We keep hearing from farmers and estate crews who need water where there's no tap and only a quad can get there. I'd like us to build a small single-axle trailer chassis that carries a water tank behind an ATV, about 1,000 a year. The tank has a flat, stiff base of 1,200 x 800 mm, stands about 0.8 m tall and weighs up to 800 kg full. Its outlet fitting is 120 mm across, in the middle of one short end, centred 180 mm above the base. It should drop in from above either way round and not slide off. The chassis mustn't bend for good under half as much again, because the tracks are rough.

It goes on a standard 50 mm ball (ISO 1103) about 380 mm off the ground, at up to 20 km/h, up and down 15 degree tracks. The quad does the braking. On level ground the full trailer should press 10 to 60 kg on the ball. One knock mustn't unhitch it. Keep 200 mm of clearance under it when towing, and 1.6 m overall width for gates. One person has to raise the hitch 150 mm with the tank full, with no more than 60 N of hand effort, and leave the trailer standing safely without the quad.

Empty, it should stay under 125 kg. For storage the towing end should come off without tools, leaving no more than 1.4 m of length, and customers should be able to swap a worn hitch without welding. It lives outdoors in mud and wet. Price matters: middle of the market, not the cheapest. We want to sell spares for the hitch and for whatever lifts the nose, so make those our own design.

The designer's answer:

**Where the weight sits**

The tank settles most things. Full, it puts 7.85 kN on the chassis, with its centre of mass about 0.4 m above its base. I can put the wheels under the tank or beside it. Under it, 540 mm tyres push the floor to about 570 mm, and wheels kept within the tank's width stand only some 570 mm apart. The load then tips sideways at about 16 degrees. Beside it, the floor drops to about 380 mm and the wheel centres stand 1,192 mm apart, which raises that angle to about 37 degrees. The gate allows the width, so the wheels go beside the tank.

I set the axle 58 mm behind the tank's centre and 1,589 mm behind the ball. The tank then puts 800 x 58 / 1,589 = 29 kg on the ball, and I estimate another 13 kg from the chassis. Slopes change this a lot, because the tank's centre is about 0.4 m above the ball. On a 15 degree climb the tank's share becomes an upward pull of 23 kg; on the descent it is 80 kg down. So the hitch must hold the ball from below as well as from above, and I work the drawbar at 1 kN either way. Along the slope, 910 kg pulls or pushes with 910 x 9.81 x sin 15 = 2.3 kN. I rate the hitch at 3 kN.

**An open cradle on three pads**

The tank's base is stiff, so it needs support round its edge, not a full floor. Even a 3 mm sheet floor would add about 23 kg. I use two bent end plates, two angle-shaped rails and two flat cross strips. Inside they measure 1,210 x 810 mm, which leaves 10 mm in each direction. The end walls are 155 mm high and the side walls 95 mm. A round notch in both end walls clears the outlet, whichever way the tank faces.

The walls stop the tank sliding, but not jumping out on a rough track. So two ratchet straps go over it, hooked to four eye plates welded outside the side rails. If a bump throws the tank up with its own weight, each eye sees 7.85 / 4 = 2 kN.

The cradle is one weldment and the axle frame another. Six countersunk M8 screws join them at three pads, two over the axle and one at the front, with the heads flush under the tank. The longest rail overhang is 552 mm behind the axle. Half of that stretch of load bends a rail with about 490 N·m, or roughly 47 MPa.

**Tubes that fit inside each other**

An A-frame drawbar welded to the cradle would be stiff, but it could not come off for storage. I use a central spine instead, with a drawbar that slides into it. The spine is 82.55 mm square with a 5.9 mm wall, so its bore is 70.75 mm and takes a 69.85 mm drawbar with 0.9 mm of play. The drawbar's 61.85 mm bore takes a 60.3 mm hitch shank. Each joint has one 14.3 mm pin in double shear, held by a spring clip. At 3 kN a pin sees only 9 MPa in shear, so it stays straight and comes out by hand, and the hitch changes without welding.

The axle beam is cut from the spine's stock. Bending alone does not need that wall, but it saves buying another section. The ball is 916 mm ahead of the spine's mouth; 1 kN there gives about 44 MPa in the drawbar.

A beam at wheel-centre height would leave the ball 116 mm above the drawbar. I weld 38.1 mm square stub axles under the beam's ends instead, which lifts the beam by 60 mm. The step to the ball shrinks to about 55 mm, which is what I get by welding a 50.8 mm coupler tube on top of the shank.

**Wheels**

There is no suspension; wide tyres do that work. On level ground each sees about 435 kg, but on a 15 degree side slope the lower one carries about 560 kg. That is too much for 4 ply tyres, which take 500 kg at 1.5 bar. So I buy 21x9.00-8 turf tyres in 6 ply, rated for at least 620 kg each at 2.5 bar, and accept a harder ride. Each hub runs on two opposed taper roller bearings, set by a castle nut. With 1.5 times its share of the full weight, 6.7 kN, a stub bends at the beam's end with 6.7 x 126 = 844 N·m, or 92 MPa. I make it of C45, preheated for welding, because side kicks in turns load the 30 mm journal harder.

**Holding the ball**

A pressed shell covers the ball, and a jaw swings under its back. The handle drives the jaw through two links and stands 6 degrees past dead centre when shut, so the ball cannot push it open. A sprung catch hooks under the shell's roof. Opening therefore takes two movements: pull the catch, then lift the handle. The links close the empty jaw 2.5 degrees too far, so the ball takes up the play of the pins.

Should the ball still come out, a safety chain holds the trailer. It is shackled to a fifth eye plate, under the coupler tube, and hooked to the quad's frame, short enough to hang 200 mm clear of the ground. I rate it at 9 kN, the full trailer's weight. Pulling 20 mm below the tube, that bends the eye with 180 N·m, or 106 MPa.

**Raising and parking**

A greased 18 x 4 mm screw lifts the nose; its 4.5 degree lead angle makes it self-locking. A spring pin through the screw's foot stops the nut after 124 mm, before a full trailer can tip back. The jockey wheel trails 205 mm behind the leg. Straight under the leg, the fork would have to pass over the wheel's top at 250 mm, and would meet the drawbar after less than 45 mm of lift. Trailing, it rises beside the drawbar until the fork touches. That is too low for towing, so once the trailer is hitched the jack goes back into its clamp upside down. It is gripped right under its cap, with the leg wound in tight, the wheel out to the side and the crank under the drawbar.

Parked full, the whole trailer's centre of mass is only 42 x 1,589 / 910 = 73 mm ahead of the axle and about 0.7 m up, so ground that falls some 6 degrees to the rear can tip it. Two sliding stands at the rear stop that. Jack and stands share 48.3 mm tube, so one hinged clamp design serves all three.

**Making it**

At 1,000 a year, laser cutting and a press brake suit the plates, clamps, fork, handle and links: one thickness a piece and simple bends. Tubes are sawn and drilled. The coupler shell earns a drawing tool, because its round socket is hard to fold. The hubs are sand cast and turned, with draft and machining stock added to the drawn shape. The rim halves are spun, which asks for generous radii. Knob and grips are moulded. The frame and rims are powder coated; coupler, jack, clamps and stands are mostly zinc-plated steel. Tyres, bearings, seals, the jockey wheel and fasteners are bought. So are the two straps, the safety chain and two chocks, which go in the box.

Assembly starts with the welded axle frame and cradle, screwed together. The drawbar is pinned in, then hubs, wheels, clamps and stands go on. The jack follows, then the hitch shank, and last the coupler with its linkage already riveted.

**Check against the brief**

- Tank fit and outlet: met, 10 mm spare each way, and about 15 mm between the outlet and its 154 mm notch. Walls stop it sliding, and two straps hold it down.
- Half as much again on the load: under upright load the sections I worked stay below 100 MPa, in steels that yield at 300 MPa or more; the welds are to be tested. The 30 mm journal under side kicks has yet to be worked out.
- Ball height: met, 386 mm.
- Ball weight on the level: about 42 kg by estimate, to be weighed.
- 15 degree tracks at 20 km/h: to be tested. Downhill, the hitch's 3 kN leaves only (3,000 - 2,310) / 910 = 0.76 m/s² for braking, so its rating must be worked out afresh before release. The manual must also say which quads may tow it, as they have to hold that push. On a 15 degree side slope the lower tyre carries about 560 kg by estimate, a tenth under its 620 kg rating.
- Unhitching: opening takes two movements, but the jaw's hold on a worn ball is to be tested. By estimate the shut mouth opens to 47.8 mm at worst, against a 50 mm ball. A new ball can still lift about 3 mm, and nothing takes up wear, so the jaw needs an adjuster or a stated wear limit. The safety chain is there to hold the trailer if the hitch lets go.
- Hitch lift: met, at least 156 mm. By estimate a full trailer tips back at about 250 mm, and a 200 mm stroke would lift it at least 259 mm. So the pin ends the stroke 120 mm below the drawn position, 124 mm from fully wound in: 120 x 1,589 / 1,225 = 156 mm of lift with the jockey wheel ahead, and up to 124 x 1,589 / 815 = 242 mm with it trailing. That is close to tipping, so even on level ground the stands must first be set 80 mm above it to catch the trailer; the lift lowers their feet by up to 242 x 522 / 1,589 = 79 mm. A label at the crank must say so; it isn't in the model yet.
- Hand effort: estimated at 47 N under 1.5 kN when greased, to be tested; about 65 N once dry, which misses at that load. On level ground the full trailer puts only 42 x 1,589 / 815 = 82 kg on the jockey wheel.
- Standing alone: stands reach level ground; their grip in mud is to be tested. The jack's clamp holds its 82 kg by friction alone; the lever force this takes is still to be calculated. There is no parking brake, so a slope calls for chocks. Two come with the trailer, each sized for half of the 2.3 kN with which it pulls on 15 degrees; their grip is to be tested too.
- Clearance: met with the jack upside down and the stands pushed right up. Upright, its wheel rises only 110 mm. Turned over, 109 mm of it hangs below the clamp's centre, which is 330 mm up: 330 - 109 = 221 mm. Only 569 / 1,589 of the tyres' flattening counts there, so it would take some 58 mm to use up the spare 21 mm. The stubs clear 251 mm. The stand feet clear only 208 mm as drawn, and a full tank flattens the tyres by more than that leaves to spare. Pushed up to their clamp plates, the feet clear about 320 mm before the tyres flatten.
- Width: met, about 1,425 mm.
- Stored length: met, under 1.3 m wherever the clamp levers point.
- Towing end off without tools, hitch swapped without welding: met.
- Empty mass: 110 kg as drawn, and about 114 kg by estimate with the chain, straps and chocks; to be weighed with them.
- Own hitch and jack: met, apart from bought bearings, wheel and fasteners.
- Mud and wet: to be tested. While towed, the jack's open leg faces up and takes in rain, which runs out once it is set upright. Until then it can wash grease off the screw, so the leg needs a plug, which the model lacks.
- Price: not costed.

design.py (build123d, millimetres) builds the pieces and their assembly, and ends with product, the parts list, where each made piece names the folder of its shop programs. Part 1 of 2:

FILE: design.py
"""Single-axle ATV trailer for a pallet-sized water tank."""
from math import cos, radians, sin, sqrt, tan

from build123d import *


S235, S355, DC01, C45, IRON = "mild steel S235", "structural steel S355", "steel DC01", "steel C45", "ductile iron"

# Cradle
thin_plate, plate, thick_plate = 3.04, 4.76, 6.35  # inch stock for 3, 5 and 6
cradle_w, cradle_l = 820, 1220
end_h, ledge_w = 155, 65
notch_r, notch_h = 77, 45
wall_h, rail_w = 95, 55
strip_w, strip_y = 40, 305
pad_x, pad_y, pad_pitch = 379, -578, 130
pad_l, pad_w, pad_hole = 176, 50, 10
sunk_d, bolt_hole = 18, 11
eye, eye_hole, eye_y = 40, 20, 400
edge_break, corner_r = 1, 2

# Axle and drawbar
stub, beam, bar, shank, neck = 38.1, 82.55, 69.85, 60.325, 50.8  # inch stock for 40, 80, 70, 60 and 50 square
tube_r = 7
tube_wall, beam_wall, vent_d = 4, 5.9, 8
axle_y, beam_l, stub_x = 58, 940, 360
spine_front, bar_front, neck_rear = -615, -1170, -1176
bar_l, shank_front, shank_l, neck_l = 850, -1270, 230, 246
spine_pin_y, nose_pin_y = -528, -1122
pin_d, pin_hole, pin_bend, pin_chamfer, pin_collar_d = 14.287, 15, 18, 2, 26  # 9/16 inch rod
pin_l, pin_leg, pin_tip, pin_collar_at, clip_at = 135, 48, 62, 112, 12
pin_path = [(0, 0, 0), (0, 0, pin_l), (pin_leg, 0, pin_l)]
clip_wire, clip_hole = 3, 3.5
crush_d, crush_wall, crush_play = 17.462, 3.2, 0.6

# Wheels: z runs outward from the tyre's middle
tyre_r, tyre_w, wheel_x, rib_r, rib_z = 270, 232, 596, 212, 112
tread_rows, tread_pitch, tread_depth, tread_groove, tread_zigzag = 54, 56, 6, 4.5, 7
seat_r, rim_half, lip_r, rim_t, bead_squeeze = 101.5, 89, 117, 2.66, 3  # 8 x 7 inch rim
well = [(82, 28), (seat_r - 3, 52)]  # leads to the 5 degree bead seat
rim_bend, valve_hole, valve_neck = 8, 11.5, 15  # the hole squeezes a TR413 valve's neck
bolt_circle, wheel_bolt, wheel_hole = 100, 12, 13  # 4 x 100 wheel fixing
wheel_holes = [at.position for at in PolarLocations(bolt_circle / 2, 4, 45)]
hub_d, barrel_d, hub_bore, hub_in, hub_out, flange_d, flange_t, hub_fillet = 66, 76, 44, -42, 40, 130, 15, 4
inner_bearing = inner_d, inner_cup, inner_w = 30, 62, 17.25  # 30206 taper roller bearing
outer_bearing = outer_d, outer_cup, outer_w = 25, 52, 16.25  # 30205 taper roller bearing
cone_in, cone_out, cone_fit, cup_fit, cage_d, cage_room = -33, 30, 0.02, 0.06, 54, 4
seal_d, seal_w = 36, 7  # DIN 3760 shaft seal 36 x 62 x 7
stub_neck, stub_waist, stub_step, stub_end = -50, 10, 28, 58
stub_fillet, seat_chamfer, thread_chamfer = 0.8, 0.5, 1.2
stub_thread, stub_pitch, castle_h, relief_d, relief_w = 20, 1.5, 22, 17.7, 3  # DIN 935 castle nut M20 x 1.5
split_z, split_d = 52, 4
rim_line = [(hub_d / 2 + 0.5, 0), (80, 0), *well, (seat_r, rim_half), (lip_r, rim_half), (lip_r + 4, rim_half + 6)]

# Clamps: about the tube's axis, x away from the mounting face
post_d, post_wall = 48.3, 3.2  # 48 mm jockey wheel tube
clamp_t, clamp_bend, clamp_off, clamp_l, clamp_pitch = plate, 4, 34, 136, 108
gate_h, gate_l, gate_play, saddle_x, flange_x = 40, 90, 0.5, -3, -14
saddle_r, saddle_angle = 27, 50  # each saddle is two arcs, which grip the tube on its flanks
clamp_h = gate_h + 2 * (gate_play + clamp_t)
hinge_y, hinge_eye, hinge_rivet, hinge_hole = 40, 15, 10, 10.3
screw_y, screw_tip, screw_thread, screw_pitch, screw_thread_l = -34, -30, 10, 1.5, 30  # M10
clamp_nut_d, clamp_nut_l, gate_hole = 19.05, 15, 13
rod_d, rod_bend = 9.525, 15  # inch stock for 10
lever_at, lever_l, lever_angle, lever_turns = 98, 88, 72, (-20, 100, 130)
lever_path = [(0, 0, 0), (0, 0, lever_at), (lever_l * sin(radians(lever_angle)), 0, lever_at + lever_l * cos(radians(lever_angle)))]
collar_d, collar_l, collar_bore = 22.225, 6, 10.2  # the bore passes over the thread
grip_d, grip_l, grip_belly = 16, 38, 20
grip_end, grip_bore, barb_d, barb_l = 3, 9, 10.5, 2  # the grip is stretched over an upset barb

# Stands
stand_y, stand_l, stand_tops, stand_turns = 540, 550, (763, 780), (81, 65)
loop_d, loop_h, loop_lap = 6.35, 52, 25  # inch stock for 6
loop_r = (post_d - loop_d) / 2 - post_wall
loop_leg = loop_lap + loop_h - loop_r - loop_d / 2
foot_d, hanger_l, hanger_up, hanger_down, clamp_drop = 80, 140, 66, 33, 16

# Jack: heights above the ground
jack_y, jack_top, jack_l = -962, 520, 331
cap_h, cap_r = 7, 5
cap_spigot, spigot_d, cap_hole = 6, 41.4, 16.5
leg_d, leg_wall, leg_z, leg_l = 41.275, 3.2, 145, 337  # inch stock for 42
spindle_d, spindle_hole, spindle_z, spindle_l = 15.875, 16, 326, 222
lead_d, lead, lead_l, stroke = 18, 4, 168, 120  # rolled 18 x 4 thread, greased, that locks itself
nut_l, nut_d, nut_flange, dimple_z, dimple_depth, dimple_angle = 30, 34.5, 4, -13, 2.5, 118
thrust_d, thrust_h, thrust_collar_h, end_float = 28.575, 8.73, 6, 0.8  # 5/8 inch banded thrust bearing
boss_d, boss_l, boss_pin_at, boss_pin, crank_at = 23.812, 38, 10, 5, 27
crank_d, crank_hole, crank_bend = 11.112, 11.5, 17  # 7/16 inch rod
crank_r, crank_rise, crank_angle = 108, 42, 203
knob_play, knob_washer_d, knob_screw, knob_tap, knob_core, knob_drill = 0.8, 15, 5, 12, 4.2, 14.5  # M5
crank_path = [(-10, 0, 0), (crank_r, 0, 0), (crank_r, 0, crank_rise)]
knob_d, knob_h, knob_rim, knob_recess, knob_wall, knob_bore = 51, 27, 10, 6, 2.5, 11.5
fork_h, fork_half, fork_flare, trail = 40, 42, 28, 205
jockey_r, jockey_w, jockey_hub, axle_hole = 125, 60, 82.55, 13
sleeve_d, sleeve_wall = 19.05, 3

# Coupler: (y, z) from the ball's centre
ball_y, ball_d, socket_d = -1531, 50, 51  # ISO 1103 ball
shell_t, shell_l, skirt_w, skirt_z, skirt_r = 3.04, 205, 74, -24, 6  # socket wall upright below the ball's equator
shoulders = [(0, socket_d, ball_d / 2), (18, socket_d, 10), (80, socket_d, 10), (90, 52, 6.5)]  # y, inside width and radius
coupler_bolts = (124, 175)
jaw_pivot, handle_pivot, rivet_d, rivet_hole = (34, 8), (65, 8), 8, 8.3
jaw_pin, toggle_pin = (37, -19), (49, -4)  # the toggle stands 6 degrees past dead centre
jaw_lead = 2.5  # the links shut the empty jaw this many degrees further, so the ball takes up the pins' play
jaw_w, jaw_boss, jaw_seat, side_play = 15.88, 10, 25.1, 0.25
jaw_tip, ball_pitch = (20, -12), 20  # the ball's neck swings this many degrees before it meets the jaw
link_w, link_hole, pivot_d, pivot_wall, pivot_hole = 16, 8.2, 12.7, 2.2, 13
handle_t, handle_bend, handle_root, handle_l, handle_angle, handle_swing = 1.9, 3, (58, 52), 126, 28, 49.4
handle_slot, catch_slot, slot_play, stop_w, stop_l = (27, 76), (88, 107), 0.75, 44, 9
catch_t, catch_rivet, catch_hole, catch_swing, hook_l, hook_play = 9.53, 5, 5.3, 20, 5, 1
spring_d, spring_wire, spring_coils, spring_free = 6, 0.6, 7, 19.5
spring_at, spring_floor, pocket_d, pocket_depth = 38, 17, 6.5, 3

# Sizes that follow
beam_z = tyre_r + (stub + beam) / 2
floor_z = beam_z + beam / 2 + plate
spine_l = axle_y - beam / 2 - spine_front
neck_z = beam_z + (shank + neck) / 2
ball_z = neck_z + (neck - socket_d) / 2
boss_z = jack_top + cap_h + 3 + end_float
boss_depth = spindle_z + spindle_l - boss_z + 1
spindle_pin_at = boss_z + boss_pin_at - spindle_z
stop_z = leg_z + leg_l + nut_flange - nut_l - stroke - boss_pin / 2  # the pin that ends the nut's stroke
thrust_z = jack_top - cap_spigot - thrust_h
dimples = [at * Pos(Z=dimple_z) * Rot(0, 90, 0) for at in PolarLocations(nut_d / 2 - dimple_depth, 4, 45)]
lever_end = Pos(lever_path[-1]) * Rot(0, lever_angle, 0)
roof_slots = [(*handle_slot, jaw_w / 2 + slot_play), (*catch_slot, jaw_w / 2 - handle_t + 2 * slot_play)]
link_x = jaw_w / 2 + side_play
jaw_shut = Pos(0, *jaw_pivot) * Rot(-jaw_lead, 0, 0) * Pos(0, *jaw_pivot).inverse()
link_pin = tuple((jaw_shut * Pos(0, *jaw_pin)).position)[1:]
BASE = (Align.CENTER, Align.CENTER, Align.MIN)
HANG = (Align.CENTER, Align.CENTER, Align.MAX)


def on_handle(along, under):
    """(y, z) of a place measured along and under the coupler handle's back."""
    c, s = cos(radians(handle_angle)), sin(radians(handle_angle))
    return handle_root[0] + along * c + under * s, handle_root[1] + along * s - under * c


catch_pivot = on_handle(21, 13)
spring_seat = Pos(0, *on_handle(spring_at, spring_floor)) * Rot(handle_angle, 0, 0)


def corners(sketch, *places):
    return [sketch.vertices().sort_by_distance(place)[0] for place in places]


def ring(d, bore, length):
    with BuildPart() as p:
        Cylinder(d / 2, length, align=BASE)
        Hole(bore / 2)
    return p.part


def turned(*outline):
    with BuildPart() as p:
        with BuildSketch(Plane.XZ):
            Polygon(*outline, align=None)
        revolve()
    return p.part


def bent_rod(d, path, radius):
    with BuildPart() as p:
        with BuildLine():
            FilletPolyline(*path, radius=radius)
        with BuildSketch(Plane(path[0], z_dir=Vector(path[1]) - Vector(path[0]))):
            Circle(d / 2)
        sweep()
    return p.part


def bent_section(line, t, radius):
    """Section of a sheet that lies to the left of a line with rounded corners."""
    with BuildSketch() as s:
        with BuildLine():
            FilletPolyline(*line, radius=radius)
            offset(amount=t, side=Side.LEFT)
        make_face()
    return s.sketch


def square_tube(size, wall, length, cross=(), upright=()):
    """Runs along y from its front end; holes are (y, diameter)."""
    with BuildPart() as p:
        with BuildSketch(Plane.XZ):
            RectangleRounded(size, size, tube_r)
            RectangleRounded(size - 2 * wall, size - 2 * wall, tube_r - wall, mode=Mode.SUBTRACT)
        extrude(amount=-length)
        for holes, turn in ((cross, 90), (upright, 0)):
            for y, d in holes:
                with Locations(Pos(0, y) * Rot(0, turn, 0)):
                    Hole(d / 2)
    return p.part


def make_end_plate(screwed=False):
    with BuildPart() as p:
        with BuildSketch(Plane.YZ):
            add(bent_section([(0, end_h), (0, 0), (ledge_w, 0)], plate, 2 * plate))
        extrude(amount=cradle_w / 2, both=True)
        with Locations(Pos(0, 0, end_h - notch_h + notch_r) * Rot(90, 0, 0)):
            Hole(notch_r)
        fillet(p.edges().filter_by(Axis.Y).group_by(Axis.Z)[-1], corner_r)
        if screwed:
            with Locations((0, cradle_l / 2 + pad_y, plate)), GridLocations(pad_pitch, 0, 2, 1):
                CounterSinkHole(bolt_hole / 2, sunk_d / 2, counter_sink_angle=90)
    return p.part


def make_front_plate():
    return make_end_plate(screwed=True)  # two screws in the ledge


def make_side_rail(side):
    with BuildPart() as p:
        with BuildSketch(Plane.YZ):
            add(bent_section([(0, wall_h), (0, 0), (rail_w, 0)], plate, 2 * plate))
        extrude(amount=cradle_l / 2 - plate, both=True)
        with GridLocations(cradle_l, 0, 2, 1):  # notches clear the ledges and drain the corners
            Box(2 * ledge_w, 3 * rail_w, 5 * plate, mode=Mode.SUBTRACT)
        with Locations((side * axle_y, cradle_w / 2 - pad_x, plate)), GridLocations(pad_pitch, 0, 2, 1):
            CounterSinkHole(bolt_hole / 2, sunk_d / 2, counter_sink_angle=90)
    return p.part


def make_cross_strip():
    with BuildPart() as p:
        Box(cradle_w - 2 * rail_w, strip_w, plate, align=BASE)
    return p.part


def make_pad():
    with BuildPart() as p:
        with BuildSketch():
            RectangleRounded(pad_l, pad_w, 5)
        extrude(amount=plate)
        with GridLocations(pad_pitch, 0, 2, 1):
            Hole(pad_hole / 2)
    return p.part


def make_clamp_plate():
    with BuildPart() as p:
        with BuildSketch(), Locations(((hanger_down - hanger_up) / 2, 0)):
            RectangleRounded(hanger_up + hanger_down, hanger_l, 8)
        extrude(amount=thick_plate)
        with GridLocations(0, clamp_pitch, 1, 2):
            Hole(bolt_hole / 2)
    return p.part


def make_eye_plate():  # takes a strap's hook or the safety chain's shackle
    with BuildPart() as p:
        with BuildSketch() as s:
            Rectangle(eye, eye, align=(Align.MIN, Align.CENTER))
            fillet(s.vertices().group_by(Axis.X)[-1], eye / 4)
        extrude(amount=thick_plate)
        with Locations((eye / 2, 0)):
            Hole(eye_hole / 2)
    return p.part


def make_axle_beam():
    return square_tube(beam, beam_wall, beam_l)


def make_beam_end():  # stiffens the beam's floor over the stub; vented
    with BuildPart() as p:
        with BuildSketch():
            RectangleRounded(beam - beam_wall, beam - beam_wall, tube_r - beam_wall / 2)
        extrude(amount=plate)
        with Locations((beam / 2 - beam_wall - vent_d / 2 - 2, 0)):
            Hole(vent_d / 2)
    return p.part


def make_spine():
    return square_tube(beam, beam_wall, spine_l, [(spine_pin_y - spine_front, pin_hole)])


def make_drawbar():
    pins = [(y - bar_front, pin_hole) for y in (nose_pin_y, spine_pin_y)]
    bolts = [(jack_y + s * clamp_pitch / 2 - bar_front, bolt_hole) for s in (-1, 1)]
    return square_tube(bar, tube_wall, bar_l, pins + bolts)


def make_hitch_shank():
    return square_tube(shank, tube_wall, shank_l, [(nose_pin_y - shank_front, pin_hole)])


def make_coupler_tube():
    return square_tube(neck, tube_wall, neck_l, upright=[(ball_y + y - neck_rear + neck_l, bolt_hole) for y in coupler_bolts])


def make_bent_pin():
    with BuildPart() as p:
        add(bent_rod(pin_d, pin_path, pin_bend))
        chamfer(p.faces().filter_by(GeomType.PLANE).edges(), pin_chamfer)
        with Locations(Pos(0, 0, clip_at) * Rot(0, 90, 0)):
            Hole(clip_hole / 2)
    return p.part


def make_pin_collar():
    return ring(pin_collar_d, pin_d + 0.4, thin_plate)


def make_stub_axle():
    with BuildPart() as p:
        with BuildSketch(Plane.XY.offset(stub_x - wheel_x)):
            Rectangle(stub, stub)
        extrude(amount=wheel_x + stub_neck - stub_x)
        journals = (inner_d - cone_fit, stub_waist), (outer_d - cone_fit, stub_step)
        for d, end in ((seal_d, cone_in), *journals, (relief_d, stub_step + relief_w), (stub_thread, stub_end)):
            start = p.part.bounding_box().max.Z
            with Locations((0, 0, start)):
                Cylinder(d / 2, end - start, align=BASE)
        rims = p.edges().filter_by(GeomType.CIRCLE).group_by(Axis.Z)
        chamfer([rims[k].sort_by(SortBy.RADIUS)[-1] for k in (1, 2, 3)], seat_chamfer)
        chamfer(p.edges().sort_by(Axis.Z)[-1], thread_chamfer)
        fillet(p.edges().filter_by_position(Axis.Z, cone_in - 0.1, cone_in + 0.1).sort_by(SortBy.LENGTH)[0], stub_fillet)
        with Locations(Pos(0, 0, split_z) * Rot(90, 0, 0)):
            Hole(split_d / 2)
    return p.part


def make_hub():
    with BuildPart() as p:
        with Locations((0, 0, -rim_t)):
            Cylinder(hub_d / 2, hub_out + rim_t, align=BASE)
            Cylinder(barrel_d / 2, -hub_in - rim_t, align=HANG)
            Cylinder(flange_d / 2, flange_t, align=HANG)
        fillet(p.edges().filter_by(GeomType.CIRCLE).group_by(Axis.Z)[1].sort_by(SortBy.RADIUS)[0], hub_fillet)
        Hole(hub_bore / 2)
        for d, z, way in ((inner_cup - cup_fit, cone_in + inner_w, HANG), (cage_d, cone_in + inner_w + cage_room, HANG),
                          (outer_cup - cup_fit, cone_out - outer_w, BASE)):
            with Locations((0, 0, z)):
                Cylinder(d / 2, hub_out, align=way, mode=Mode.SUBTRACT)
        ends = p.edges().filter_by(GeomType.CIRCLE).group_by(Axis.Z)
        chamfer(ends[0] + ends[-1], edge_break)
        with Locations(*wheel_holes):
            Hole(wheel_bolt / 2)
    return p.part


def make_inner_rim():
    with BuildPart() as p:
        with BuildSketch(Plane.XZ):
            add(bent_section(rim_line, rim_t, rim_bend))
        revolve()
        with Locations(*wheel_holes):
            Hole(wheel_hole / 2)
    return p.part


well_foot, well_top = (Vector(r, 0, z) for r, z in well)
valve_seat = Plane((well_foot + well_top) / 2, z_dir=(well_top - well_foot).cross(Vector(0, 1, 0))).location


def make_outer_rim():
    with BuildPart() as p:
        add(make_inner_rim())
        with Locations(valve_seat):
            Cylinder(valve_hole / 2, 4 * rim_t, mode=Mode.SUBTRACT)
    return p.part


def clamp_half(height, outline):
    """A channel whose flanges are notched for the tube and end in the hinge's eyes."""
    with BuildSketch() as saddle:
        for angle, mode in ((saddle_angle, Mode.ADD), (-saddle_angle, Mode.INTERSECT)):
            with PolarLocations(saddle_r - post_d / 2, 1, angle):
                Circle(saddle_r, mode=mode)
    with BuildPart() as p:
        with BuildSketch(Plane.XZ):
            line = [(clamp_off, height / 2), (-clamp_off, height / 2), (-clamp_off, -height / 2), (clamp_off, -height / 2)]
            add(bent_section(line, clamp_t, clamp_bend + clamp_t))
        extrude(amount=clamp_l, both=True)
        with BuildSketch():
            Polygon(*outline, (saddle_x, hinge_y), (0, hinge_y + hinge_eye), (flange_x, hinge_y + hinge_eye), align=None)
            with Locations((0, hinge_y)):
                Circle(hinge_eye)
            add(saddle.sketch, mode=Mode.SUBTRACT)
        extrude(amount=height, both=True, mode=Mode.INTERSECT)
        with Locations((0, hinge_y)):
            Hole(hinge_hole / 2)
    return p.part


def make_clamp_body():
    end = clamp_l / 2
    with BuildPart() as p:
        add(clamp_half(clamp_h, [(flange_x, end), (-clamp_off, end), (-clamp_off, -end), (flange_x, -end), (flange_x, screw_y - 8), (saddle_x, screw_y + 6)]))
        with Locations(Plane.YZ), Locations((-clamp_pitch / 2, 0), (screw_y, 0), (clamp_pitch / 2, 0)):
            Hole(bolt_hole / 2)
    return p.part


def make_clamp_gate():
    end = gate_l / 2
    with BuildPart() as p:
        add(clamp_half(gate_h, [(flange_x - 7, end), (-clamp_off, end), (-clamp_off, -end), (saddle_x, -end)]))
        with Locations(Plane.YZ), Locations((screw_y, 0)):
            Hole(gate_hole / 2)
    return p.part


def make_clamp_screw():
    with BuildPart() as p:
        add(bent_rod(rod_d, lever_path, rod_bend))
        Cylinder(screw_thread / 2, screw_thread_l, align=BASE)
        with Locations(lever_end):
            Cylinder(barb_d / 2, barb_l, align=HANG)
    return p.part


def make_clamp_nut():  # tapped after welding
    return ring(clamp_nut_d, screw_thread, clamp_nut_l)


def make_clamp_collar():
    return ring(collar_d, collar_bore, collar_l)


def make_grip():
    with BuildPart() as p:
        with BuildSketch(Plane.XZ) as s:
            with BuildLine():
                belly = (grip_d / 2, grip_belly)
                TangentArc(belly, (6, 0), tangent=(0, -1))
                TangentArc(belly, (6, grip_l), tangent=(0, 1))
                Polyline((6, grip_l), (0, grip_l), (0, 0), (6, 0))
            make_face()
            fillet(corners(s, (6, grip_l)), 4)
        revolve()
        Cylinder(grip_bore / 2, grip_l - grip_end, align=BASE, mode=Mode.SUBTRACT)
    return p.part


def make_stand_tube():
    return ring(post_d, post_d - 2 * post_wall, stand_l)


def make_stand_loop():
    with BuildPart() as p:
        with BuildLine(Plane.XZ):
            Line((-loop_r, 0), (-loop_r, loop_leg))
            JernArc((-loop_r, loop_leg), (0, 1), loop_r, -180)
            Line((loop_r, loop_leg), (loop_r, 0))
        with BuildSketch(), Locations((-loop_r, 0)):
            Circle(loop_d / 2)
        sweep()
    return p.part


def make_stand_foot():  # with a drain hole
    return ring(foot_d, bolt_hole, plate)


def make_jack_tube():
    return ring(post_d, post_d - 2 * post_wall, jack_l)


def make_jack_cap():
    with BuildPart() as p:
        Cylinder(post_d / 2, cap_h, align=BASE)
        fillet(p.edges().sort_by(Axis.Z)[-1], cap_r)
        Cylinder(spigot_d / 2, cap_spigot, align=HANG)
        Hole(cap_hole / 2)
    return p.part


def make_jack_screw():
    with BuildPart() as p:
        Cylinder(spindle_d / 2, spindle_l, align=BASE)
        Cylinder(lead_d / 2, lead_l, align=BASE)
        with Locations(*[Pos(0, 0, z) * Rot(90, 0, 0) for z in (spindle_pin_at, stop_z - spindle_z)]):
            Hole(boss_pin / 2)
    return p.part


def make_thrust_collar():  # welded from below, so its bearing face stays flat
    return ring(thrust_d, spindle_hole, thrust_collar_h)


def dimple(lift=0):
    """A cone that stands on its point."""
    depth = dimple_depth + 1
    return turned((0, lift), (depth * tan(radians(dimple_angle / 2)), lift + depth), (0, lift + depth))


def make_jack_nut():
    with BuildPart() as p:
        Cylinder(leg_d / 2, nut_flange, align=BASE)
        Cylinder(nut_d / 2, nut_l - nut_flange, align=HANG)
        chamfer(p.edges().sort_by(Axis.Z)[0], edge_break)
        Hole(lead_d / 2)
        with Locations(*dimples):
            add(dimple(), mode=Mode.SUBTRACT)
    return p.part


def make_jack_leg():
    with BuildPart() as p:
        add(ring(leg_d, leg_d - 2 * leg_wall, leg_l))
        with Locations((0, 0, leg_l)), Locations(*dimples):  # staked into the nut against turning and pulling out
            add(dimple())
            add(dimple(leg_wall), mode=Mode.SUBTRACT)
    return p.part

def make_fork_arm(side):
    """Leaves the leg at a tangent; the left arm is the right one with its drop reversed, turned over."""
    flare = radians(fork_flare)
    knee = (fork_half - leg_d / 2 / cos(flare)) / tan(flare)
    root = -18
    axle = (trail, side * (jockey_r - leg_z - fork_h / 2))
    with BuildPart() as p:
        with BuildSketch():
            add(bent_section([(fork_half, trail + fork_h), (fork_half, knee), (fork_half - (knee - root) * tan(flare), root)], thick_plate, 8))
        extrude(amount=2 * fork_h, both=True)
        with BuildSketch(Plane.YZ):
            with BuildLine():
                FilletPolyline((2 * root, 0), (knee + 25, 0), axle, radius=fork_h)
                offset(amount=fork_h / 2)
            make_face()
            with Locations(axle):
                Circle(axle_hole / 2, mode=Mode.SUBTRACT)
        extrude(amount=2 * fork_half, mode=Mode.INTERSECT)
    return p.part


def make_wheel_sleeve():
    return ring(sleeve_d, sleeve_d - 2 * sleeve_wall, 2 * fork_half)


def crush_sleeve(room, d=crush_d, wall=crush_wall):
    """Stands between two walls that a bolt or rivet draws together."""
    with BuildPart() as p:
        Cylinder(d / 2, room - crush_play)
        Hole(d / 2 - wall)
    return p.part


def make_drawbar_sleeve():
    return crush_sleeve(bar - 2 * tube_wall)


def make_coupler_sleeve():
    return crush_sleeve(neck - 2 * tube_wall)


def make_crank_boss():
    with BuildPart() as p:
        Cylinder(boss_d / 2, boss_l, align=BASE)
        chamfer(p.edges().sort_by(Axis.Z)[-1], edge_break)
        Cylinder(spindle_hole / 2, boss_depth, align=BASE, mode=Mode.SUBTRACT)
        with Locations(Pos(0, 0, boss_pin_at) * Rot(90, 0, 0)):
            Hole(boss_pin / 2)
        with Locations(Pos(0, 0, crank_at) * Rot(0, 90, 0)):
            Hole(crank_hole / 2)
    return p.part


def make_crank():
    with BuildPart() as p:
        add(bent_rod(crank_d, crank_path, crank_bend))
        with Locations(crank_path[-1]):
            CounterBoreHole(knob_core / 2, knob_screw / 2, knob_tap, knob_drill)  # tapped
    return p.part


def make_knob_collar():
    return ring(knob_washer_d + 3, crank_hole, thin_plate)

def make_knob():
    r, seat, bore, inside = knob_d / 2, knob_h - knob_recess, knob_bore / 2, knob_d / 2 - knob_wall
    with BuildPart() as p:
        with BuildSketch(Plane.XZ) as s:
            with BuildLine():  # hollow underneath
                sleeve = Polyline((9, knob_h), (8.5, seat), (bore, seat), (bore + 0.25, 0), (bore + knob_wall, 0),
                                  (bore + knob_wall + 0.4, seat - knob_wall), (10.5, seat - knob_wall), (11, knob_h - knob_wall))
                Polyline((r, knob_rim), (r - 0.6, knob_rim - 5), (inside + 0.2, knob_rim - 5), (inside, knob_rim))
                TangentArc((r, knob_rim), sleeve @ 0, tangent=(0, 1))
                TangentArc((inside, knob_rim), sleeve @ 1, tangent=(0, 1))
            make_face()
            fillet(corners(s, (8.5, seat), (bore + knob_wall, seat - knob_wall), sleeve @ 0, sleeve @ 1), 0.8)
        revolve()
    return p.part


def shell_form(skin, width, length, bottom):
    """The room inside the coupler, grown by skin, on a slab that forms the skirt."""
    top, foot = socket_d / 2 + skin, skirt_z + skin
    with BuildPart() as p:
        for y, inside, r in [*shoulders, (length, *shoulders[-1][1:])]:
            half = inside / 2 + skin
            with BuildSketch(Plane.XZ.offset(-y)) as s:
                Polygon((0, bottom), (width / 2, bottom), (width / 2, foot), (half, foot), (half, top), (0, top), align=None)
                fillet(corners(s, (half, top)), r + skin)
                fillet(corners(s, (half, foot)), skirt_r + shell_t - skin)
        loft(ruled=True)
        revolve(p.faces().sort_by(Axis.Y)[0], -Axis.Z, 90)
        mirror(about=Plane.YZ)
    return p.part


def make_coupler_shell():
    with BuildPart() as p:
        add(shell_form(shell_t, skirt_w, shell_l, skirt_z - 5))
        add(shell_form(0, skirt_w + 10, shell_l + 10, skirt_z - 10), mode=Mode.SUBTRACT)
        for front, rear, half in roof_slots:
            with Locations((0, (front + rear) / 2)):
                Box(2 * half, rear - front, socket_d, align=BASE, mode=Mode.SUBTRACT)
        with Locations(*[(0, y) for y in coupler_bolts]):
            Hole(bolt_hole / 2)
        with Locations(Plane.YZ), Locations(jaw_pivot, handle_pivot):
            Hole(rivet_hole / 2)
    return p.part


def make_handle_stop():
    with BuildPart() as p:
        with BuildSketch():
            RectangleRounded(stop_w, stop_l, 3)
        extrude(amount=plate)
    return p.part


def make_coupler_handle():
    heel = handle_slot[1]
    boss = heel - handle_pivot[0]
    stem = [(heel, 36), (heel, handle_pivot[1]), (heel - 2 * boss, handle_pivot[1]), (heel - 2 * boss, 20)]
    with BuildPart() as p:
        with BuildSketch(Pos(0, *handle_root) * Rot(handle_angle - 90, 0, 0)):
            add(bent_section([(-jaw_w / 2, 70), (-jaw_w / 2, 0), (jaw_w / 2, 0), (jaw_w / 2, 70)], handle_t, handle_bend + handle_t))
        extrude(amount=2 * handle_l, both=True)
        with BuildSketch(Plane.YZ) as s:
            grip = [on_handle(handle_l, 15), on_handle(50, 16), on_handle(30, 22)]
            Polygon(on_handle(0, 8), on_handle(0, -1), on_handle(handle_l, -1), *grip, *stem, align=None)
            fillet(corners(s, *grip, stem[0], stem[-1]), 7)
            with Locations(handle_pivot):
                Circle(boss)
            SlotCenterPoint((Vector(handle_pivot) + Vector(toggle_pin)) / 2, toggle_pin, link_w)
        extrude(amount=jaw_w, both=True, mode=Mode.INTERSECT)
        for place, d in ((handle_pivot, pivot_hole), (toggle_pin, rivet_hole), (catch_pivot, catch_hole)):
            with Locations(Plane.YZ), Locations(place):
                Hole(d / 2)
    return p.part


def make_jaw():
    """The handle's links swing it under the back of the ball."""
    (y, z), sole = jaw_pivot, jaw_pin[1] - link_w / 2
    toe, heel = (jaw_tip[0] + (jaw_tip[1] - sole) * tan(radians(ball_pitch)), sole), (jaw_pin[0] + link_w / 2, sole)
    with BuildPart() as p:
        with BuildSketch(Plane.YZ) as s:
            Polygon(jaw_tip, toe, heel, (heel[0], toggle_pin[1]), (y + jaw_boss, toggle_pin[1]), (y + jaw_boss, z), (y - jaw_boss, z), align=None)
            fillet(corners(s, toe, heel), link_w / 2)
            with Locations(jaw_pivot):
                Circle(jaw_boss)
            with Locations(toggle_pin):
                Circle(link_w / 2 + 1.5, mode=Mode.SUBTRACT)
        extrude(amount=jaw_w / 2, both=True)
        Sphere(jaw_seat, mode=Mode.SUBTRACT)
        for place, d in ((jaw_pivot, pivot_hole), (jaw_pin, rivet_hole)):
            with Locations(Plane.YZ), Locations(place):
                Hole(d / 2)
    return p.part


def make_link():
    with BuildPart() as p:
        with BuildSketch(Plane.YZ):
            SlotCenterPoint((Vector(link_pin) + Vector(toggle_pin)) / 2, link_pin, link_w)
            with Locations(link_pin, toggle_pin):
                Circle(link_hole / 2, mode=Mode.SUBTRACT)
        extrude(amount=thin_plate)
    return p.part


def make_safety_catch():
    """A trigger in the handle. Its hook springs under the shell's roof, and its tail stops on the handle's back."""
    y, z = catch_slot[0] + hook_play, socket_d / 2 - hook_play
    hook = [(y, z), (y - hook_l, z), (y - hook_l, z - 1), (y + 2, z - 8), (y + 6, z - 8)]
    trigger = [(y + 7, 46), on_handle(46, 23), on_handle(70, 27), on_handle(70, 19.6),
               *(on_handle(spring_at + s, spring_floor - pocket_depth) for s in (7, -7))]
    tail = [on_handle(24, 6), on_handle(10, 2.5), on_handle(12, 18), (y, 38)]
    with BuildPart() as p:
        with BuildSketch(Plane.YZ) as s:
            Polygon(*hook, *trigger, *tail, align=None)
            fillet(corners(s, *trigger[:3], *tail[2:]), 4)
        extrude(amount=catch_t / 2, both=True)
        with Locations(Plane.YZ), Locations(catch_pivot):
            Hole(catch_hole / 2)
        with Locations(spring_seat):
            Cylinder(pocket_d / 2, spring_floor, align=BASE, mode=Mode.SUBTRACT)
    return p.part


def make_catch_spring():
    return ring(spring_d, spring_d - 2 * spring_wire, spring_floor - handle_t)


def make_pivot_sleeve():  # jaw and handle turn on it
    return crush_sleeve(socket_d, pivot_d, pivot_wall)


# Bought parts
def tyre_body(under, wall):
    """The tyre's envelope, less under at the crown and wall at the sides."""
    r, side, bead, bore = tyre_r - under, tyre_w / 2 - wall, rim_half - wall, seat_r - bead_squeeze - wall
    with BuildPart() as p:
        with BuildSketch(Plane.YZ) as s:
            with BuildLine():
                crown = CenterArc((0, 0), r, -12, 24)
                for end, k in enumerate((-1, 1)):
                    shoulder = TangentArc(crown @ end, (r - 30, k * (side - 12)), tangent=k * (crown % end))
                    ThreePointArc(shoulder @ 1, (185, k * side), (lip_r + 6, k * bead))
                    Polyline((lip_r + 6, k * bead), (bore, k * bead))
                Line((bore, bead), (bore, -bead))
            make_face()
            fillet(s.vertices().group_by(Axis.X)[0], rim_bend)
            if not wall:
                with Locations((rib_r, rib_z), (rib_r, -rib_z)):
                    Circle(3.5)
        revolve()
    return p.part


def make_tyre():
    step = 360 / tread_rows
    h, w = (tyre_r - tread_depth) * tan(radians(step / 2)) - tread_groove / 2, (tread_pitch - tread_groove) / 2
    with BuildPart() as sector:
        for row, count in enumerate((5, 4, 5)):
            zig = tread_zigzag * (row % 2 - 0.5)
            with BuildSketch(Plane.YZ.rotated((0, 0, row * step)).offset(tyre_r + 1)), GridLocations(0, tread_pitch, 1, count):
                Polygon((h - zig, -w), (h + zig, 0), (h - zig, w), (-h - zig, w), (zig - h, 0), (-h - zig, -w), align=None)
            extrude(amount=-38)
        add(tyre_body(0, 1), mode=Mode.INTERSECT)
        add(tyre_body(tread_depth, 0))
        add(tyre_body(tread_depth + 10, 10), mode=Mode.SUBTRACT)
        Cylinder(2 * tyre_r, 2 * tyre_w, 2 * step, align=(Align.NONE, Align.NONE, Align.CENTER), mode=Mode.INTERSECT)
    skin = [f for f in sector.faces() if f.geom_type != GeomType.PLANE or f.bounding_box().size.Z < rim_half]
    return Solid(Shell([at * f for at in PolarLocations(0, tread_rows // 2) for f in skin]))


def make_tyre_valve():
    neck_r, top = valve_neck / 2, 4
    return turned((0, -5), (9.75, -5), (9.75, 0), (neck_r, 0), (neck_r, top), (8, top), (4.5, 20), (4.5, 33), (0, 33))


def make_bearing_cone(bore, outside, width):  # with its rollers
    r, race, end = bore / 2, outside / 2 - 2.52, width - 1.25
    return turned((r + 1, 0), (r + 5.5, 0), (r + 5.5, 3.25), (race, 3.25), (race - 3, end), (r, end), (r, 1))


def make_bearing_cup(outside, width):
    r, race = outside / 2, outside / 2 - 2.5
    return turned((race, 3.25), (r, 3.25), (r, width - 1), (r - 1, width), (race - 3, width), (race - 3, width - 1.25))


def make_grease_seal():  # its rubber case and lip are drawn as sold, so they press on hub and stub
    r, lip = inner_cup / 2 + 0.15, seal_d / 2 - 0.5
    return turned((lip + 1, 0), (r, 0), (r, seal_w), (lip + 1.5, seal_w), (lip, seal_w - 1.5))


def make_grease_cap():
    r = outer_cup / 2 + 0.05
    return turned((25, -7), (r, -7), (r, 0), (28, 0), (28, 2), (26, 2), (25, 19), (20, 23), (0, 23), (0, 22), (19.5, 22), (24, 18.5), (25, 2))


def make_jockey_tyre():
    with BuildPart() as p:
        with BuildSketch(Plane.XZ) as s:
            with Locations((jockey_r - 20, 0)):
                Rectangle(40, jockey_w)
            fillet(s.vertices().group_by(Axis.X)[-1], 22)
        revolve()
    return p.part


def make_jockey_rim():
    half = [(sleeve_d / 2 + 0.15, jockey_hub / 2), (17, jockey_hub / 2), (20, 3),
            (jockey_r - 45, 3), (jockey_r - 44, jockey_w / 2), (jockey_r - 40, jockey_w / 2)]
    return turned(*half, *[(r, -z) for r, z in reversed(half)])


def make_nut(d, flats, height, collar=0, slots=0):
    with BuildPart() as p:
        with BuildSketch():
            RegularPolygon(flats / 2, 6, major_radius=False)
        extrude(amount=height)
        with Locations((0, 0, height)):
            if collar:
                Cone(0.47 * flats, 0.4 * flats, collar, align=BASE)
            if slots:
                with PolarLocations(0, 3):
                    Box(split_d + 0.5, 2 * flats, slots, align=HANG, mode=Mode.SUBTRACT)
        Hole(d / 2)
    return p.part


def make_bolt(d, length, flats, height):
    with BuildPart() as p:
        with BuildSketch():
            RegularPolygon(flats / 2, 6, major_radius=False)
        extrude(amount=height)
        Cylinder(d / 2, length, align=HANG)
    return p.part


def make_wheel_bolt():  # the serrated flange locks it
    with BuildPart() as p:
        add(make_bolt(wheel_bolt, 20, 16, 11.5))
        Cylinder(26.6 / 2, 1.8, align=BASE)
    return p.part


def make_socket_screw(d, length, key, *head):
    with BuildPart() as p:
        add(turned((0, -length), (d / 2, -length), *head, (0, head[-1][1])))
        with BuildSketch(Plane.XY.offset(head[-1][1])):
            RegularPolygon(key / 2, 6, major_radius=False)
        extrude(amount=-0.6 * key, mode=Mode.SUBTRACT)
    return p.part


def make_rivet(d, grip):
    with BuildPart() as p:
        with BuildSketch(Plane.XZ):
            with BuildLine():
                Polyline((0.875 * d, 0), (d / 2, 0), (d / 2, -grip), (0.875 * d, -grip))
                TangentArc((0, 0.6 * d), (0.875 * d, 0), tangent=(1, 0))
                TangentArc((0, -grip - 0.6 * d), (0.875 * d, -grip), tangent=(1, 0))
                Line((0, 0.6 * d), (0, -grip - 0.6 * d))
            make_face()
        revolve()
    return p.part


def make_spring_clip():
    hump = (pin_d + clip_wire - 0.6) / sqrt(2)
    return bent_rod(clip_wire, [(24, 0, 0), (-42, 0, 0), (-42, 14, 0), (-28, 14, 0), (3.5 - hump, 3.5, 0), (0, hump, 0), (hump - 3.5, 3.5, 0), (24, 10, 0)], 6)


def make_split_pin():  # both legs drawn as one wire
    return bent_rod(split_d - 0.3, [(0, -18, -7), (0, -18, 0), (0, 18, 0), (0, 18, 7)], 2.5)


if __name__ == "__main__":
    SIDES = (1, -1)  # right, left
    TO_X, FLIP = Rot(0, 90, 0), Rot(180, 0, 0)
    pads = [Pos(s * pad_x, axle_y, floor_z - plate) * Rot(0, 0, 90) for s in SIDES] + [Pos(0, pad_y, floor_z - plate)]
    pad_holes = [at * Pos(s * pad_pitch / 2, 0) for at in pads for s in SIDES]
    wheels = [Pos(s * wheel_x, axle_y, tyre_r) * Rot(0, s * 90, 0) for s in SIDES]
    eyes = [Pos(s * cradle_w / 2, y, floor_z + wall_h / 2) * Rot(0, 0, 90 - s * 90) * Rot(90, 0, 0) for s in SIDES for y in (-eye_y, eye_y)]
    eyes += [Pos(-thick_plate / 2, shank_front - 30, neck_z - neck / 2) * TO_X]  # for the safety chain
    pins = [Pos(-pin_tip, spine_pin_y, beam_z) * TO_X, Pos(pin_tip, nose_pin_y, beam_z) * Rot(0, 0, 180) * TO_X]
    stand_x = cradle_w / 2 + thick_plate + clamp_off
    stands = [Pos(s * stand_x, stand_y, top - stand_l) * Rot(0, 0, turn) for s, top, turn in zip(SIDES, stand_tops, stand_turns)]
    jack = Pos(bar / 2 + clamp_off, jack_y)
    clamps = [Pos(s * stand_x, stand_y, floor_z - clamp_drop) * Rot(0, 90 - s * 90, 0) for s in SIDES] + [jack * Pos(Z=beam_z)]
    clamp_bolts = [at * Pos(-clamp_off, s * clamp_pitch / 2) * TO_X for at in clamps for s in SIDES]
    clamp_backs = [at * FLIP * Pos(Z=grip) for at, grip in zip(clamp_bolts, 4 * [thick_plate] + 2 * [bar])]
    screws = [at * Pos(0, screw_y) * TO_X for at in clamps]
    levers = [at * Pos(Z=screw_tip) * Rot(0, 0, turn) for at, turn in zip(screws, lever_turns)]
    crank = jack * Rot(0, 0, crank_angle)
    crank_end = crank * Pos(crank_r, 0, boss_z + crank_at + crank_rise)
    knob = crank_end * Pos(Z=knob_recess - knob_h - knob_play)
    jockey = jack * Pos(0, trail, jockey_r) * TO_X
    fork_sides = [at * Pos(Z=fork_half + thick_plate) for at in (jockey, jockey * FLIP)]
    coupler = Pos(0, ball_y, ball_z)
    coupler_tops = [coupler * Pos(0, y, socket_d / 2 + shell_t) for y in coupler_bolts]
    coupler_backs = [at * FLIP * Pos(Z=shell_t + neck) for at in coupler_tops]
    shell_w, links_w = socket_d + 2 * shell_t, 2 * (link_x + thin_plate)

    def across(place, x=0):
        return coupler * Pos(x, *place) * TO_X

    def copies(piece, places, shift=Pos()):
        return [at * shift * piece for at in places]

    washer, locknut = ring(20, 10.5, 2), make_nut(10, 16, 8.4, 3)
    cap_head = (5, 0), (8, 0), (8, 10)

    assembly = Compound(children=[
        Pos(0, -cradle_l / 2, floor_z) * make_front_plate(),  # Front plate-1
        Pos(0, cradle_l / 2, floor_z) * Rot(0, 0, 180) * make_end_plate(),  # End plate-1
        Pos(cradle_w / 2, 0, floor_z) * Rot(0, 0, 90) * make_side_rail(1),  # Right rail-1
        Pos(-cradle_w / 2, 0, floor_z) * Rot(0, 0, -90) * make_side_rail(-1),  # Left rail-1
        *copies(make_cross_strip(), [Pos(0, s * strip_y, floor_z) for s in SIDES]),  # Cross strip
        *copies(make_clamp_plate(), [Pos(x, stand_y, floor_z - clamp_drop) for x in (cradle_w / 2, clamp_off - stand_x)], TO_X),  # Clamp plate
        *copies(make_eye_plate(), eyes),  # Eye plate
        Pos(beam_l / 2, axle_y, beam_z) * Rot(0, 0, 90) * make_axle_beam(),  # Axle beam-1
        *copies(make_beam_end(), [Pos(x, axle_y, beam_z) for x in (beam_l / 2, -beam_l / 2 - plate)], TO_X),  # Beam end
        Pos(0, spine_front, beam_z) * make_spine(),  # Spine-1
        *copies(make_pad(), pads),  # Pad
        *copies(make_socket_screw(8, 25, 5, (4, -4.96), (8.96, 0)), pad_holes, Pos(Z=2 * plate - 0.04)),  # Cradle screw
        *copies(ring(16, 8.4, 1.6), pad_holes, FLIP),  # Cradle washer
        *copies(make_nut(8, 13, 6.8, 2.4), pad_holes, FLIP * Pos(Z=1.6)),  # Cradle nut
        Pos(0, bar_front, beam_z) * make_drawbar(),  # Drawbar-1
        Pos(0, shank_front, beam_z) * make_hitch_shank(),  # Hitch shank-1
        Pos(0, neck_rear - neck_l, neck_z) * make_coupler_tube(),  # Coupler tube-1
        *copies(make_bent_pin(), pins),  # Bent pin
        *copies(make_pin_collar(), pins, Pos(Z=pin_collar_at)),  # Pin collar
        *copies(make_spring_clip(), [pins[0] * Rot(0, 0, 180), pins[1]], Pos(Z=clip_at)),  # Spring clip
        *copies(make_stub_axle(), wheels),  # Stub axle
        *copies(make_hub(), wheels),  # Hub
        *copies(make_bearing_cone(*inner_bearing), wheels, Pos(Z=cone_in)),  # Inner bearing cone
        *copies(make_bearing_cup(inner_cup, inner_w), wheels, Pos(Z=cone_in)),  # Inner bearing cup
        *copies(make_bearing_cone(*outer_bearing), wheels, Pos(Z=cone_out) * FLIP),  # Outer bearing cone
        *copies(make_bearing_cup(outer_cup, outer_w), wheels, Pos(Z=cone_out) * FLIP),  # Outer bearing cup
        *copies(make_grease_seal(), wheels, Pos(Z=hub_in)),  # Grease seal
        *copies(ring(37, 21, 3), wheels, Pos(Z=cone_out)),  # Hub washer
        *copies(make_nut(stub_thread, 30, castle_h, slots=6), wheels, Pos(Z=cone_out + 3)),  # Castle nut
        *copies(make_split_pin(), wheels, Pos(Z=split_z)),  # Split pin
        *copies(make_grease_cap(), wheels, Pos(Z=hub_out)),  # Grease cap
        *copies(make_inner_rim(), wheels, FLIP),  # Inner rim
        *copies(make_outer_rim(), wheels),  # Outer rim
        *copies(make_tyre_valve(), wheels, valve_seat),  # Tyre valve
        *copies(make_tyre(), wheels),  # Tyre
        *copies(make_wheel_bolt(), [at * Pos(hole) for at in wheels for hole in wheel_holes], Pos(Z=rim_t)),  # Wheel bolt
        *copies(make_clamp_body(), clamps),  # Clamp body
        *copies(make_clamp_nut(), screws, Pos(Z=clamp_t - clamp_off)),  # Clamp nut
        *copies(make_clamp_gate(), clamps, Rot(0, 180, 0)),  # Clamp gate
        *copies(make_rivet(hinge_rivet, clamp_h), clamps, Pos(0, hinge_y, clamp_h / 2)),  # Gate rivet
        *copies(make_clamp_screw(), levers),  # Clamp screw
        *copies(make_clamp_collar(), screws, Pos((collar_bore - rod_d) / 2, 0, clamp_off)),  # Clamp collar
        *copies(make_grip(), levers, lever_end * Pos(Z=grip_end - grip_l)),  # Grip
        *copies(make_socket_screw(10, 30, 8, *cap_head), clamp_bolts[:4], Pos(Z=clamp_t)),  # Stand bolt
        *copies(make_socket_screw(10, 100, 8, *cap_head), clamp_bolts[4:], Pos(Z=clamp_t)),  # Jack bolt
        *copies(make_drawbar_sleeve(), clamp_bolts[4:], Pos(Z=-bar / 2)),  # Drawbar sleeve
        *copies(make_coupler_sleeve(), coupler_tops, Pos(Z=-shell_t - neck / 2)),  # Coupler sleeve
        *copies(washer, clamp_backs + coupler_backs + coupler_tops),  # Washer
        *copies(locknut, clamp_backs + coupler_backs, Pos(Z=2)),  # Locknut
        *copies(make_stand_tube(), stands),  # Stand tube
        *copies(make_stand_loop(), stands, Pos(Z=stand_l - loop_lap)),  # Stand loop
        *copies(make_stand_foot(), stands, Pos(Z=-plate)),  # Stand foot
        jack * Pos(Z=jack_top - jack_l) * make_jack_tube(),  # Jack tube-1

        jack * Pos(Z=jack_top) * make_jack_cap(),  # Jack cap-1
        crank * Pos(Z=spindle_z) * make_jack_screw(),  # Jack screw-1
        jack * Pos(Z=thrust_z - thrust_collar_h) * make_thrust_collar(),  # Thrust collar-1
        jack * Pos(Z=thrust_z) * ring(thrust_d, spindle_d, thrust_h / 2),  # Thrust shaft ring-1
        jack * Pos(Z=thrust_z + thrust_h / 2) * ring(thrust_d, spindle_d + 0.4, thrust_h / 2),  # Thrust housing ring-1
        jack * Pos(Z=jack_top + cap_h) * ring(30, 17, 3),  # Crank washer-1
        crank * Pos(Z=boss_z) * make_crank_boss(),  # Crank boss-1
        *copies(ring(boss_pin, 3, 24), [crank * Pos(0, 12, z) * Rot(90, 0, 0) for z in (boss_z + boss_pin_at, stop_z)]),  # Spring pin
        crank * Pos(Z=boss_z + crank_at) * make_crank(),  # Crank-1
        knob * Pos(Z=-thin_plate) * make_knob_collar(),  # Knob collar-1
        knob * make_knob(),  # Knob-1
        crank_end * ring(knob_washer_d, 5.3, 1.2),  # Knob washer-1
        crank_end * Pos(Z=1.2) * make_socket_screw(5, 8, 3, (2.5, 0), (4.75, 0), (4.3, 1.1), (1.9, 2.75)),  # Knob screw-1
        jack * Pos(Z=leg_z + leg_l) * make_jack_nut(),  # Jack nut-1
        jack * Pos(Z=leg_z) * make_jack_leg(),  # Jack leg-1
        jack * Pos(Z=leg_z + fork_h / 2) * make_fork_arm(1),  # Right fork arm-1
        jack * Pos(Z=leg_z + fork_h / 2) * Rot(0, 180, 0) * make_fork_arm(-1),  # Left fork arm-1
        jockey * Pos(Z=-fork_half) * make_wheel_sleeve(),  # Wheel sleeve-1
        jockey * make_jockey_rim(),  # Jockey rim-1
        jockey * make_jockey_tyre(),  # Jockey tyre-1
        *copies(ring(24, 13, 2.5), fork_sides),  # Jockey washer
        fork_sides[1] * Pos(Z=2.5) * make_bolt(12, 120, 18, 7.5),  # Jockey bolt-1
        fork_sides[0] * Pos(Z=2.5) * make_nut(12, 18, 10.8, 3.6),  # Jockey nut-1
        coupler * make_coupler_shell(),  # Coupler shell-1
        coupler * Pos(0, handle_slot[0] - stop_l / 2, shell_w / 2) * make_handle_stop(),  # Handle stop-1

        coupler * make_coupler_handle(),  # Coupler handle-1
        coupler * jaw_shut * make_jaw(),  # Jaw-1
        *copies(make_link(), [coupler * Pos(X=x) for x in (link_x, -links_w / 2)]),  # Link
        coupler * make_safety_catch(),  # Safety catch-1
        coupler * spring_seat * make_catch_spring(),  # Catch spring-1
        *copies(make_pivot_sleeve(), [across(at) for at in (jaw_pivot, handle_pivot)]),  # Pivot sleeve
        *copies(make_rivet(rivet_d, shell_w), [across(at, shell_w / 2) for at in (jaw_pivot, handle_pivot)]),  # Pivot rivet
        *copies(make_rivet(rivet_d, links_w), [across(at, links_w / 2) for at in (link_pin, toggle_pin)]),  # Link rivet
        across(catch_pivot, jaw_w / 2) * make_rivet(catch_rivet, jaw_w),  # Catch rivet-1
        *copies(make_bolt(10, 75, 16, 6.4), coupler_tops, Pos(Z=2)),  # Coupler bolt
    ])

    BLACK, ZINC = "#24262b paint", "zinc steel"
    made = [
        (S235, BLACK, "Front plate, End plate, Cross strip, Pad, Beam end"),
        (S355, BLACK, "Right rail, Left rail, Clamp plate, Eye plate, Axle beam, Spine, Drawbar, Hitch shank, Coupler tube"),
        (C45, BLACK, "Stub axle"),
        (IRON, BLACK, "Hub"),
        (S355, "light grey paint", "Inner rim, Outer rim"),
        (DC01, ZINC, "Coupler shell"),
        (S235, ZINC, "Pin collar, Clamp collar, Clamp nut, Drawbar sleeve, Coupler sleeve"),
        (S235, ZINC, "Jack cap, Thrust collar, Knob collar, Wheel sleeve, Handle stop"),
        (S355, ZINC, "Bent pin, Clamp body, Clamp gate, Clamp screw, Stand tube, Stand loop, Stand foot"),
        (S355, ZINC, "Jack tube, Jack leg, Jack screw, Jack nut, Crank boss, Crank, Right fork arm, Left fork arm"),
        (S355, ZINC, "Coupler handle, Jaw, Link, Safety catch, Pivot sleeve"),
        ("stainless steel 304", "stainless steel", "Catch spring"),
        ("PP", "black plastic", "Knob"),
        ("TPE", "black plastic", "Grip"),
    ]
    standard = {
        "Cradle screw": "ISO10642 M8x25", "Cradle washer": "ISO7089 M8", "Cradle nut": "ISO7040 M8",
        "Stand bolt": "ISO4762 M10x30", "Jack bolt": "ISO4762 M10x100", "Coupler bolt": "ISO4017 M10x75",
        "Washer": "ISO7089 M10", "Locknut": "ISO7040 M10", "Hub washer": "ISO7089 M20", "Crank washer": "ISO7089 M16",
        "Jockey bolt": "ISO4017 M12x120", "Jockey washer": "ISO7089 M12", "Jockey nut": "ISO7040 M12",
        "Knob screw": "ISO7380 M5x8",  # bought with a thread-locking patch
        # Rivets are set to length in an orbital riveter, so what turns on them stays free
        "Gate rivet": f"RIVET {hinge_rivet}x{clamp_h:g}", "Pivot rivet": f"RIVET {rivet_d}x{shell_w:g}",
        "Link rivet": f"RIVET {rivet_d}x{links_w:g}", "Catch rivet": f"RIVET {catch_rivet}x{jaw_w:g}",
    }

    def unit(name, material="steel", finish=ZINC, **more):
        return {"bought": name, "material": material, "finish": finish, **more}

    def thread(male, d, pitch, start, end, x=0, y=0):
        return {"male": male, "d": d, "pitch": pitch, "from": [x, y, start], "to": [x, y, end]}

    pieces = {name: {"folder": name.lower().replace(" ", "_"), "material": material, "finish": finish}
              for material, finish, names in made for name in names.split(", ")}
    pieces |= {name: {"bought": size, "finish": ZINC} for name, size in standard.items()}
    pieces |= {
        "Tyre": unit("tubeless turf tyre 21x9.00-8, 6 ply, at least 620 kg at 2.5 bar", "rubber NR", "#3c3e42 rubber", grams=7000),
        "Tyre valve": unit("snap-in tyre valve TR413", "rubber EPDM", "black rubber"),
        **dict.fromkeys(("Inner bearing cone", "Inner bearing cup"), unit("taper roller bearing 30206", "bearing steel 100Cr6", "steel")),
        **dict.fromkeys(("Outer bearing cone", "Outer bearing cup"), unit("taper roller bearing 30205", "bearing steel 100Cr6", "steel")),
        **dict.fromkeys(("Thrust shaft ring", "Thrust housing ring"), unit("banded ball thrust bearing 5/8 inch", "bearing steel 100Cr6", "steel")),
        "Grease seal": unit("shaft seal DIN 3760 36x62x7", "rubber NBR", "black rubber"),
        "Grease cap": unit("hub grease cap 52"),
        "Castle nut": unit("castle nut DIN 935 M20x1.5", threads=[thread(False, stub_thread, stub_pitch, 0, castle_h)]),
        "Wheel bolt": unit("serrated flange bolt DIN 6921 M12x20, class 10.9", threads=[thread(True, wheel_bolt, 1.75, 0, -20)]),
        "Split pin": unit("split pin ISO 1234 4x45", set=True),
        "Spring clip": unit("R-clip 3 mm, for pins of 10 to 16", "spring steel", flexible=True),
        "Spring pin": unit("spring pin ISO 8752 5x24", "spring steel"),
        "Knob washer": unit("large washer ISO 7093 M5"),
        "Jockey rim": unit("solid rubber wheel 250x60, 200 kg, bore 3/4 inch, hub 3 1/4 inch", "PP", "black plastic"),
        "Jockey tyre": unit("solid rubber wheel 250x60, 200 kg, bore 3/4 inch, hub 3 1/4 inch", "rubber NR", "black rubber"),
    }
    pieces["Stub axle"]["threads"] = [thread(True, stub_thread, stub_pitch, stub_step + relief_w, stub_end)]
    pieces["Hub"]["threads"] = [thread(False, wheel_bolt, 1.75, -rim_t, -rim_t - flange_t, hole.X, hole.Y) for hole in wheel_holes]
    pieces["Clamp screw"]["threads"] = [thread(True, screw_thread, screw_pitch, 0, screw_thread_l)]
    pieces["Clamp nut"]["threads"] = [thread(False, screw_thread, screw_pitch, 0, clamp_nut_l)]
    pieces["Jack leg"]["set"] = True
    pieces["Jack screw"]["threads"] = [thread(True, lead_d, lead, 0, lead_l)]
    pieces["Jack nut"]["threads"] = [thread(False, lead_d, lead, nut_flange - nut_l, nut_flange)]
    pieces["Crank"]["threads"] = [thread(False, knob_screw, 0.8, crank_rise, crank_rise - knob_tap, crank_r)]

    X, Y, UP, DOWN = Vector(1, 0, 0), Vector(0, 1, 0), Vector(0, 0, 1), Vector(0, 0, -1)
    ALL_ROUND = [-180, 180]

    def each(names, *numbers):
        return [f"{name}-{n}" for name in names.split(", ") for n in numbers or [1]]

    def join(how, first, others, n=1):
        return [[f"{first}-{n}", other, how] for other in each(others, n)]

    def put(names, way=UP, travel=150, **more):
        return {"put": each(names) if isinstance(names, str) else names, **(more if "path" in more else {"from": way, "travel": travel, **more})}

    def group(name, steps, *way, **more):
        return [{"group": name, "steps": steps}, put(["@" + name], *way, **more)]

    def pin(n, way, clip_way):
        return [*group(f"pin {n}", [put(each("Bent pin", n)), put(each("Pin collar", n), -way)], way), put(each("Spring clip", n), clip_way, 50)]

    def joint(name, kind, on, at, axis, **more):
        return {"name": name, "type": kind, "on": on, "moves": name, "at": at.position, "axis": axis, **more}

    def load(name, newtons, way, at):
        return {"on": name + "-1", "newtons": newtons, "way": way, "at": at.position}

    def stop(name, at, *between):
        return {"joint": name, "at": at, "between": between}

    retract = jack_top - jack_l - leg_z - fork_h
    jack_up = beam_z - bar / 2 - leg_z - fork_h
    jack_down = beam_z + clamp_h / 2 - jack_top
    stand_drops = [stand_l + plate - top for top in stand_tops]
    slack, drawn_out, gate_swing, lift = -720, -93 * 360 / screw_pitch, 122.4, 48
    bodies = {
        "frame": [],
        "jack": each("Jack tube, Jack cap, Thrust housing ring, Crank washer"),
        "crank": each("Jack screw, Thrust collar, Thrust shaft ring, Crank boss, Spring pin, Crank, Knob collar, Knob washer, Knob screw") + each("Spring pin", 2),
        "knob": each("Knob"),
        "leg": each("Jack leg, Jack nut, Right fork arm, Left fork arm, Wheel sleeve, Jockey bolt, Jockey nut") + each("Jockey washer", 1, 2),
        "jockey wheel": each("Jockey rim, Jockey tyre"),
        "handle": each("Coupler handle, Catch rivet, Catch spring"),
        "catch": each("Safety catch"),
        "link": each("Link, Link rivet", 1, 2),
        "jaw": each("Jaw"),
    }
    joints = [
        joint("jack", "turn-slide", "frame", clamps[2], UP, range={"slide": [jack_down, jack_up], "turn": ALL_ROUND}, comes_out=True,
              after={"jack lever": slack}, holds_by=["Clamp gate-3", "Jack tube-1"]),
        joint("crank", "hinge", "jack", jack * Pos(Z=jack_top), UP, range=[-retract * 360 / lead, stroke * 360 / lead]),
        joint("knob", "hinge", "crank", crank_end, UP),
        joint("leg", "turn-slide", "jack", clamps[2], UP, range={"slide": [-stroke, retract], "turn": ALL_ROUND}),
        joint("jockey wheel", "hinge", "leg", jockey, X),
        joint("handle", "hinge", "frame", across(handle_pivot), X, range=[0, handle_swing], after={"catch": catch_swing},
              holds_by=each("Safety catch, Coupler shell")),
        joint("catch", "hinge", "handle", across(catch_pivot), X, range=[0, catch_swing]),
        joint("link", "hinge", "handle", across(toggle_pin), X),
        joint("jaw", "hinge", "frame", across(jaw_pivot), X),
    ]
    stops = [
        stop("handle", 0, *each("Coupler handle, Coupler shell")), stop("handle", handle_swing, *each("Coupler handle, Handle stop")),
        stop("catch", 0, *each("Safety catch, Coupler handle")), stop("catch", catch_swing, *each("Safety catch, Coupler handle")),
        stop("jack.slide", jack_up, *each("Left fork arm, Drawbar")), stop("leg.slide", retract, *each("Right fork arm, Jack tube")),
        stop("leg.slide", -stroke, "Jack nut-1", "Spring pin-2"),
    ]
